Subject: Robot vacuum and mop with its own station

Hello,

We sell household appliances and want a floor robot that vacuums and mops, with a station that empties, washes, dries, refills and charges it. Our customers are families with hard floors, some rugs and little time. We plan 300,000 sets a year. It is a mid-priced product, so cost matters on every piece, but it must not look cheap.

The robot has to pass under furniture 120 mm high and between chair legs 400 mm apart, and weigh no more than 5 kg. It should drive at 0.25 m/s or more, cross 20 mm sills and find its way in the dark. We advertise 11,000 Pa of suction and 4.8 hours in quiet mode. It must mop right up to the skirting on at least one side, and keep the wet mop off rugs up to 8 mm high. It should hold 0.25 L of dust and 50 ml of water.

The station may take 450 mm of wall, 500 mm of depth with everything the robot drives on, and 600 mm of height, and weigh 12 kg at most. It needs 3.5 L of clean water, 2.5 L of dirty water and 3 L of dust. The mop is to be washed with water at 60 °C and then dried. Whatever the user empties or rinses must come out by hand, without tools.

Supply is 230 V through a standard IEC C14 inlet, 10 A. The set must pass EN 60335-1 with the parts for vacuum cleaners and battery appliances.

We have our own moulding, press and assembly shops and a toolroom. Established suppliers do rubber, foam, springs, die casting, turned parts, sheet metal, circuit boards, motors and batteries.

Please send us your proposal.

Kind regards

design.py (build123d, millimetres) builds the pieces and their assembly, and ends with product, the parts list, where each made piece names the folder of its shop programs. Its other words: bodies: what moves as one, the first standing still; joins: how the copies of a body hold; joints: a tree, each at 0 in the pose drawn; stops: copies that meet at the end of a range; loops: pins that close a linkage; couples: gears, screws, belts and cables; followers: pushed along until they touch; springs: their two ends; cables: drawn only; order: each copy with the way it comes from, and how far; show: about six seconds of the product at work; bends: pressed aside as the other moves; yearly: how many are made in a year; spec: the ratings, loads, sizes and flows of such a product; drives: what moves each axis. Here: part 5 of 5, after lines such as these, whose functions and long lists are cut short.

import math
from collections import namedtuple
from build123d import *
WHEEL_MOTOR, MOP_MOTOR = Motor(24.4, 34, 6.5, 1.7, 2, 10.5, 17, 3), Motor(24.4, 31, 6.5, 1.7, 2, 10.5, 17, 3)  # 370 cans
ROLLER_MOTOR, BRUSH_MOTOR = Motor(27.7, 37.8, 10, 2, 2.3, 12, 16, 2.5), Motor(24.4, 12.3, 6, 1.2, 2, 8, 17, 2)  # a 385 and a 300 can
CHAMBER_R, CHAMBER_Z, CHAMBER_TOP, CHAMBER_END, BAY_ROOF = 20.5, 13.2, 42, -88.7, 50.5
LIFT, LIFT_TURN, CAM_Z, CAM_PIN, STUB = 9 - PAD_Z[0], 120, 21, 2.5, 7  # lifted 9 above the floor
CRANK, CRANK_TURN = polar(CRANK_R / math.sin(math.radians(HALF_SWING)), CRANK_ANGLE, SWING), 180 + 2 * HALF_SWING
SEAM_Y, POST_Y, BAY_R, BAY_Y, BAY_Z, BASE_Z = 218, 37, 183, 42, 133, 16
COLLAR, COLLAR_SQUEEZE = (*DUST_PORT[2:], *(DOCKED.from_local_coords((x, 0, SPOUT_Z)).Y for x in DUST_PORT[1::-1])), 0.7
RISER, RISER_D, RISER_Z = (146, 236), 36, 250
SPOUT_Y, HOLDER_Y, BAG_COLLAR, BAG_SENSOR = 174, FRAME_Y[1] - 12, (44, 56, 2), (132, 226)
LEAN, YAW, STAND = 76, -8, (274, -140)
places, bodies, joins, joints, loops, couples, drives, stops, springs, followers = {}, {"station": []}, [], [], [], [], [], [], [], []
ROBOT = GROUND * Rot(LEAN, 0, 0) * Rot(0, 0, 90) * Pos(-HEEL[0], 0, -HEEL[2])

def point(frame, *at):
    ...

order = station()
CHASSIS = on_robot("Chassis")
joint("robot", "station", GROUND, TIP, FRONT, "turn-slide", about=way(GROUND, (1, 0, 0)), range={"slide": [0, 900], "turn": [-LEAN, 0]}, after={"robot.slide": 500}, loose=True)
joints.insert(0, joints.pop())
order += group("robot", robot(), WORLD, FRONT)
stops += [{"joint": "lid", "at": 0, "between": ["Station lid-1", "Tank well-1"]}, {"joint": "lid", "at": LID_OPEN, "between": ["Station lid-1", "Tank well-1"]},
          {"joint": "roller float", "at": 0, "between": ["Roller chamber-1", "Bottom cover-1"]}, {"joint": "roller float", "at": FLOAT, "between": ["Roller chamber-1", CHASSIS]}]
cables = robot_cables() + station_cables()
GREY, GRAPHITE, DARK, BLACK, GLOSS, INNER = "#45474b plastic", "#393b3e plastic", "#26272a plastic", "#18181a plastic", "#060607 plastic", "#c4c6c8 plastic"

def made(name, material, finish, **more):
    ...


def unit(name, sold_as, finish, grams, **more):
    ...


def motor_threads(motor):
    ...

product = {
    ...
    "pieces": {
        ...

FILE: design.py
        **made("Charging contact", "phosphor bronze", "nickel"),
        **made("Turret cap", "PC-ABS", GRAPHITE),
        **made("Keypad", "silicone", "#393b3e rubber"),
        **made("Chassis", "ABS", BLACK),
        **made("Bottom cover", "ABS", BLACK),
        **made("Caster fork", "PA6", BLACK),
        **made("Caster wheel", "acetal (POM)", BLACK),
        **made("Motor pinion", "PA6-GF30", BLACK),
        **made("Roller pinion", "PA6-GF30", BLACK),
        **made("Large gear", "acetal (POM)", "white plastic"),
        **made("Middle gear", "acetal (POM)", "white plastic"),
        **made("Small gear", "acetal (POM)", "white plastic"),
        **made("Output gear", "PA6-GF30", "#d8d2bd plastic"),
        **made("Left wheel case", "ABS", DARK),
        **made("Right wheel case", "ABS", DARK),
        **made("Left wheel lid", "PA6-GF30", DARK),
        **made("Right wheel lid", "PA6-GF30", DARK),
        **made("Wheel hub", "ABS", GREY),
        **made("Tyre", "TPE", "black rubber"),
        **made("Arm spring", "stainless steel 304", "stainless steel"),
        **made("Brush case", "ABS", DARK),
        **made("Brush lid", "acetal (POM)", DARK),
        **made("Brush hub", "PA6", BLACK),
        **made("Roller case", "ABS", DARK),
        **made("Roller lid", "acetal (POM)", DARK),
        **made("Roller chamber", "ABS", BLACK),
        **made("Roller guard", "ABS", GREY),
        **made("Roller core", "ABS", GREY),
        **made("Roller dog", "PA6-GF30", BLACK),
        **made("Roller sleeve", "rubber EPDM", "#2f62b8 rubber"),
        **made("Roller cap", "acetal (POM)", "white plastic"),
        **made("Throat boot", "rubber EPDM", "black rubber"),
        **made("Throat gasket", "foam", "black rubber"),
        **made("Emptying spout", "rubber EPDM", "black rubber"),
        **made("Duct gasket", "foam", "black rubber"),
        **made("Mop case", "PA6-GF30", DARK),
        **made("Mop lid", "PA6-GF30", DARK),
        **made("Right lift sleeve", "PA6-GF30", "#d8d2bd plastic"),
        **made("Left lift sleeve", "PA6-GF30", "#d8d2bd plastic"),
        **made("Mop spindle", "PA6", BLACK),
        **made("Lift cup", "acetal (POM)", "white plastic"),
        **made("Lift cap", "PA6-GF30", DARK),
        **made("Drag seal", "silicone", "white rubber"),
        **made("Pad spring", "stainless steel 304", "stainless steel"),
        **made("Pad plate", "ABS", "#b4b5b8 plastic"),
        **made("Pad backing", "fabric", "#3f7be0 fabric"),
        **made("Mop pad", "felt", "#d4d4d8 felt"),
        **made("Swing bracket", "PA6-GF30", BLACK),
        **made("Swing crank", "acetal (POM)", "white plastic"),
        **made("Swing spring", "stainless spring steel 301", "stainless steel"),
        **made("Bumper spring", "stainless steel 304", "stainless steel"),
        **made("Dust bin", "ABS", "#6c7078 plastic"),
        **made("Bin lid", "ABS", "#6c7078 plastic"),
        **made("Emptying flap", "rubber EPDM", "black rubber"),
        **made("Fan duct", "ABS", BLACK),
        **made("Duct lid", "ABS", BLACK),
        **made("Fan cushion", "foam", "black rubber"),
        **made("Water tank", "PP", "#c9d3dc plastic"),
        **made("Water tank lid", "PP", "#c9d3dc plastic"),
        **made("Board shield", "PP", "#dfe3e0 plastic"),
        **made("Main board", "FR4", "green"),
        **made("Button board", "FR4", "green"),
        "Screw 2.9x9.5": {"bought": "TAPPING 2.9x9.5"},
        "Screw 2.2x6.5": {"bought": "TAPPING 2.2x6.5"},
        "Screw 2.2x9.5": {"bought": "TAPPING 2.2x9.5"},
        "Screw 2.2x19": {"bought": "TAPPING 2.2x19"},
        "Screw M3x5": {"bought": "ISO7045 M3x5"},
        "Screw M2.5x5": {"bought": "ISO7045 M2.5x5"},
        "Screw M2x5": {"bought": "ISO7045 M2x5"},
        "Gear pin": {"bought": "ISO2338 2x14"},
        "Cover magnet": {"bought": "MAGNET 6x2"},
        "Drawer magnet": {"bought": "MAGNET 12x3"},
        "Pad magnet": {"bought": "MAGNET 4x2"},
        "Bearing 688 outer ring": {"bought": "BEARING 688"},  # all bearings are the sealed kind (2RS) of these sizes
        "Bearing 688 inner ring": {"bought": "BEARING 688"},
        "Bearing 6803 outer ring": {"bought": "BEARING 6803"},
        "Bearing 6803 inner ring": {"bought": "BEARING 6803"},
        "Bearing 683 outer ring": {"bought": "BEARING 683"},
        "Bearing 683 inner ring": {"bought": "BEARING 683"},
        **unit("Arm pin", "knurled pin 4 x 55, stainless steel", "stainless steel", 5.4),
        **unit("Pivot pin", "knurled pin 4 x 14, stainless steel", "stainless steel", 1.4),
        **unit("Caster stem", "knurled pin 4 x 20, stainless steel", "stainless steel", 2),
        **unit("Axle pin", "knurled pin 3 x 20, stainless steel", "stainless steel", 1.1),
        **unit("Hinge pin", "knurled pin 3 x 35, stainless steel", "stainless steel", 1.9),
        **unit("Roller pin", "knurled pin 3 x 16, stainless steel", "stainless steel", 0.9),
        **unit("Cam pin", "knurled pin 2.5 x 20, stainless steel", "stainless steel", 0.8),
        **unit("Clutch shaft", "hardened and ground pin 6 x 14, knurled at one end", "steel", 3.1),
        **unit("One-way clutch", "drawn cup roller clutch 6 x 10 x 8 with plain bearings, knurled, 0.5 N m", "steel", 2),
        **unit("Wheel motor", "brushed DC motor 370, 14.4 V 3200 rpm 8 mN m, Hall encoder, suppressed, knurled shaft", "steel", 59, threads=motor_threads(WHEEL_MOTOR)),
        **unit("Wheel motor shaft", "brushed DC motor 370, 14.4 V 3200 rpm 8 mN m, Hall encoder, suppressed, knurled shaft", "steel", 1.1),
        **unit("Mop motor", "brushed DC motor 370, 14.4 V 5000 rpm 7.5 mN m, Hall encoder, suppressed, knurled shaft", "steel", 54, threads=motor_threads(MOP_MOTOR)),
        **unit("Mop motor shaft", "brushed DC motor 370, 14.4 V 5000 rpm 7.5 mN m, Hall encoder, suppressed, knurled shaft", "steel", 1),
        **unit("Roller motor", "brushed DC motor 385, 14.4 V 10500 rpm 10 mN m, suppressed, knurled shaft", "steel", 76, threads=motor_threads(ROLLER_MOTOR)),
        **unit("Roller motor shaft", "brushed DC motor 385, 14.4 V 10500 rpm 10 mN m, suppressed, knurled shaft", "steel", 1.5),
        **unit("Brush motor", "brushed DC motor 300, 14.4 V 4400 rpm 0.7 mN m, suppressed, knurled shaft", "steel", 23, threads=motor_threads(BRUSH_MOTOR)),
        **unit("Brush motor shaft", "brushed DC motor 300, 14.4 V 4400 rpm 0.7 mN m, suppressed, knurled shaft", "steel", 0.6),
        **unit("Swing motor", "micro metal gear motor N20, 12 V, 298:1, 30 rpm, encoder", "steel", 11),
        **unit("Swing motor shaft", "micro metal gear motor N20, 12 V, 298:1, 30 rpm, encoder", "steel", 0.9),
        **unit("Lidar base", "time-of-flight lidar 5 V 1.5 W with motor, bearing and optical encoder", "black plastic", 60),
        **unit("Lidar head", "time-of-flight lidar 5 V 1.5 W with motor, bearing and optical encoder", "#101012 plastic", 35),
        **unit("Suction fan", "brushless centrifugal fan 14.4 V 60 W, 11 kPa, with driver", "black plastic", 150),
        **unit("Battery", "lithium-ion battery pack 14.4 V 5.2 Ah, 4S2P 18650, with protection, fuse and thermistor", "blue plastic", 400),
        **unit("Dosing pump", "twin peristaltic pump 12 V 1 W", "white plastic", 45),
        **unit("Speaker", "loudspeaker 28 x 5, 8 ohm 0.5 W", "steel", 6),
        **unit("Cliff sensor", "infrared cliff sensor 3.3 V", "black plastic", 2),
        **unit("Carpet sensor", "ultrasonic carpet sensor 3.3 V", "black plastic", 3),
        **unit("Obstacle sensor", "structured-light obstacle sensor with docking receivers, 5 V 0.5 W", "black plastic", 14),
        **unit("Wall sensor", "infrared wall sensor 3.3 V", "black plastic", 4),
        **unit("Bumper light gate", "slotted photo interrupter 3.3 V", "black plastic", 1),
        **unit("Swing light gate", "slotted photo interrupter 3.3 V", "black plastic", 1),
        **unit("Docking sensor", "infrared docking receiver 38 kHz with sender, 3.3 V", "black plastic", 2),
        **unit("Wheel drop switch", "lever microswitch 12.8 x 6.5 x 5.8, 3 A", "black plastic", 0.5),
        **unit("Wheel drop switch lever", "lever microswitch 12.8 x 6.5 x 5.8, 3 A", "stainless steel", 0.1),
        **unit("Power switch", "panel slide switch with screw ears, 30 V 0.5 A", "red plastic", 2),
        **unit("Tube clip", "spring band hose clip 5 mm, stainless steel", "stainless steel", 0.2),
        **unit("Refill valve", "refill check valve 8 mm", "black rubber", 2),
        **unit("Filter", "pleated filter cassette E11 with gasket", "white plastic", 12),
        **unit("Caster retainer", "push-on retaining washer for a 4 mm shaft", "steel", 0.2),
        **unit("Guide washer", "large washer 2.4 x 10 x 1.5", "steel", 0.9),
        **unit("Keeper washer", "large plain washer 3.2 x 14 x 1", "steel", 1.1),
        **unit("Bristle tuft", "nylon bristle tuft 0.2 mm", "black plastic", 0.5),
        **unit("Bristle row", "nylon strip brush", "grey plastic", 4),
        **unit("Emptying fan", "vacuum motor fan 230 V 650 W with thermal cut-out", "steel", 1100),
        **unit("Drying blower", "centrifugal blower fan 24 V 6 W", "black plastic", 150),
        **unit("Air heater", "PTC air heater 24 V 45 W with thermostat and thermal fuse", "aluminium", 60),
        **unit("Power supply", "enclosed power supply 230 V to 24 V 108 W, fused", "steel", 340),
        **unit("Water pump", "diaphragm water pump 370, 24 V 5 W", "white plastic", 80),
        **unit("Air pump", "diaphragm vacuum pump 370, 24 V 6 W", "white plastic", 80),
        **unit("Water heater", "flow heater 230 V 1000 W with thermistor, thermostat and thermal fuse", "aluminium", 260),
        **unit("Changeover valve", "three-way solenoid valve 24 V 3 W, wash outlet normally closed", "black plastic", 50),
        **unit("Mains inlet", "IEC appliance inlet C14, 10 A", "black plastic", 14),
        **unit("Charging pin", "sprung charging contact 8 mm, 3 A", "nickel", 4),
        **unit("Refill nozzle", "refill nozzle with a 14 mm sealing cup and check valve, opens at 15 kPa", "black rubber", 4),
        **unit("Docking beacon", "infrared docking beacon 5 V", "black plastic", 6),
        **unit("Status lamp", "LED module white 5 V 0.1 W", "white plastic", 2),
        **unit("Level sensor", "Hall sensor module 3.3 V", "green plastic", 1),
        **unit("Low-level float", "magnet float on a 44 mm stem, whose rise lowers the magnet", "white plastic", 10),
        **unit("High-level float", "magnet float on a 156 mm stem, whose rise lifts the magnet", "white plastic", 14),
        **unit("Intake filter", "intake strainer with check valve 12 mm", "white plastic", 5),
        **unit("Splash filter", "water-repellent air filter membrane 16 mm", "white plastic", 0.3),
        **unit("Relief valve", "umbrella vacuum relief valve 8 mm, opens at 10 kPa", "white rubber", 0.5),
        **unit("Tray float", "magnet float 13 mm on a 17 mm stem", "white plastic", 2),
        **unit("Link sensor", "infrared receiver 38 kHz with sender, 3.3 V", "black plastic", 2),
        **unit("Bag sensor", "reflective infrared sensor 6 mm, 3.3 V", "black plastic", 1),
        **unit("Motor filter", "motor protection filter fleece 50 x 5", "white felt", 1, material="felt"),
        **unit("Hose clip", "spring band hose clip 6.5 mm, stainless steel", "stainless steel", 0.3),
        **unit("Hose tee", "barbed tee for 4 mm hose", "white plastic", 1),
        **unit("Inlet boot", "insulating boot for a C14 inlet, PVC", "black rubber", 5),
        **unit("Dust bag", "nonwoven dust bag 3.4 L with collar", "white felt", 45, material="felt"),
    },
    "bodies": bodies,
    "joins": joins,
    "joints": joints,
    "loops": loops,
    "couples": couples,
    "drives": drives,
    "stops": stops,
    "springs": springs,
    "followers": followers,
    "bends": [["Throat boot-1", "Roller chamber-1"]],
    "cables": cables,
    "order": order,
    "show": [
        {"move": {"robot.slide": 850, "lid": 80}, "seconds": 1},
        {"move": {"robot.turn": -LEAN, "swing crank": -CRANK_TURN, "lid": 0}, "seconds": 1},
        {"move": {"robot.slide": 620, "left wheel": -376, "right wheel": 376, "roller": 1440, "side brush": 720, "left pad spin": -540, "right pad spin": 540, "lidar": 1080}, "seconds": 1.5, "steady": True},
        {"move": {"robot.slide": 420, "left wheel": -704, "right wheel": 704, "roller": 2880, "side brush": 1440, "left pad spin": -1080, "right pad spin": 1080, "lidar": 2160, "swing crank": 0}, "seconds": 1.5, "steady": True},
        {"move": {"left pad lift": -LIFT_TURN, "right pad lift": LIFT_TURN, "left pad spin": LIFT_TURN - 1080, "right pad spin": 1080 - LIFT_TURN, "swing crank": -CRANK_TURN, "lidar": 2880}, "seconds": 1},
    ],
    "spec": {
        "grams": 4100 + 10400,
        "volts": 230,
        "run_hours": 4.8,
        "hot": {"Air heater-1": 70, "Water heater-1": 85},
        "flows": [{"of": "air", "in": point(ROBOT, 15, 0, CHAMBER_TOP - 2), "out": point(ROBOT, -22, 0, 64), "bore": 12},  # from the roller into the bin
                  {"of": "air", "in": [sum(COLLAR[:2]) / 2, sum(COLLAR[2:]) / 2, BASE_Z + 5], "out": [RISER[0], SPOUT_Y + 2, RISER_Z], "bore": 15}],  # from the collar into the bag
    },
}
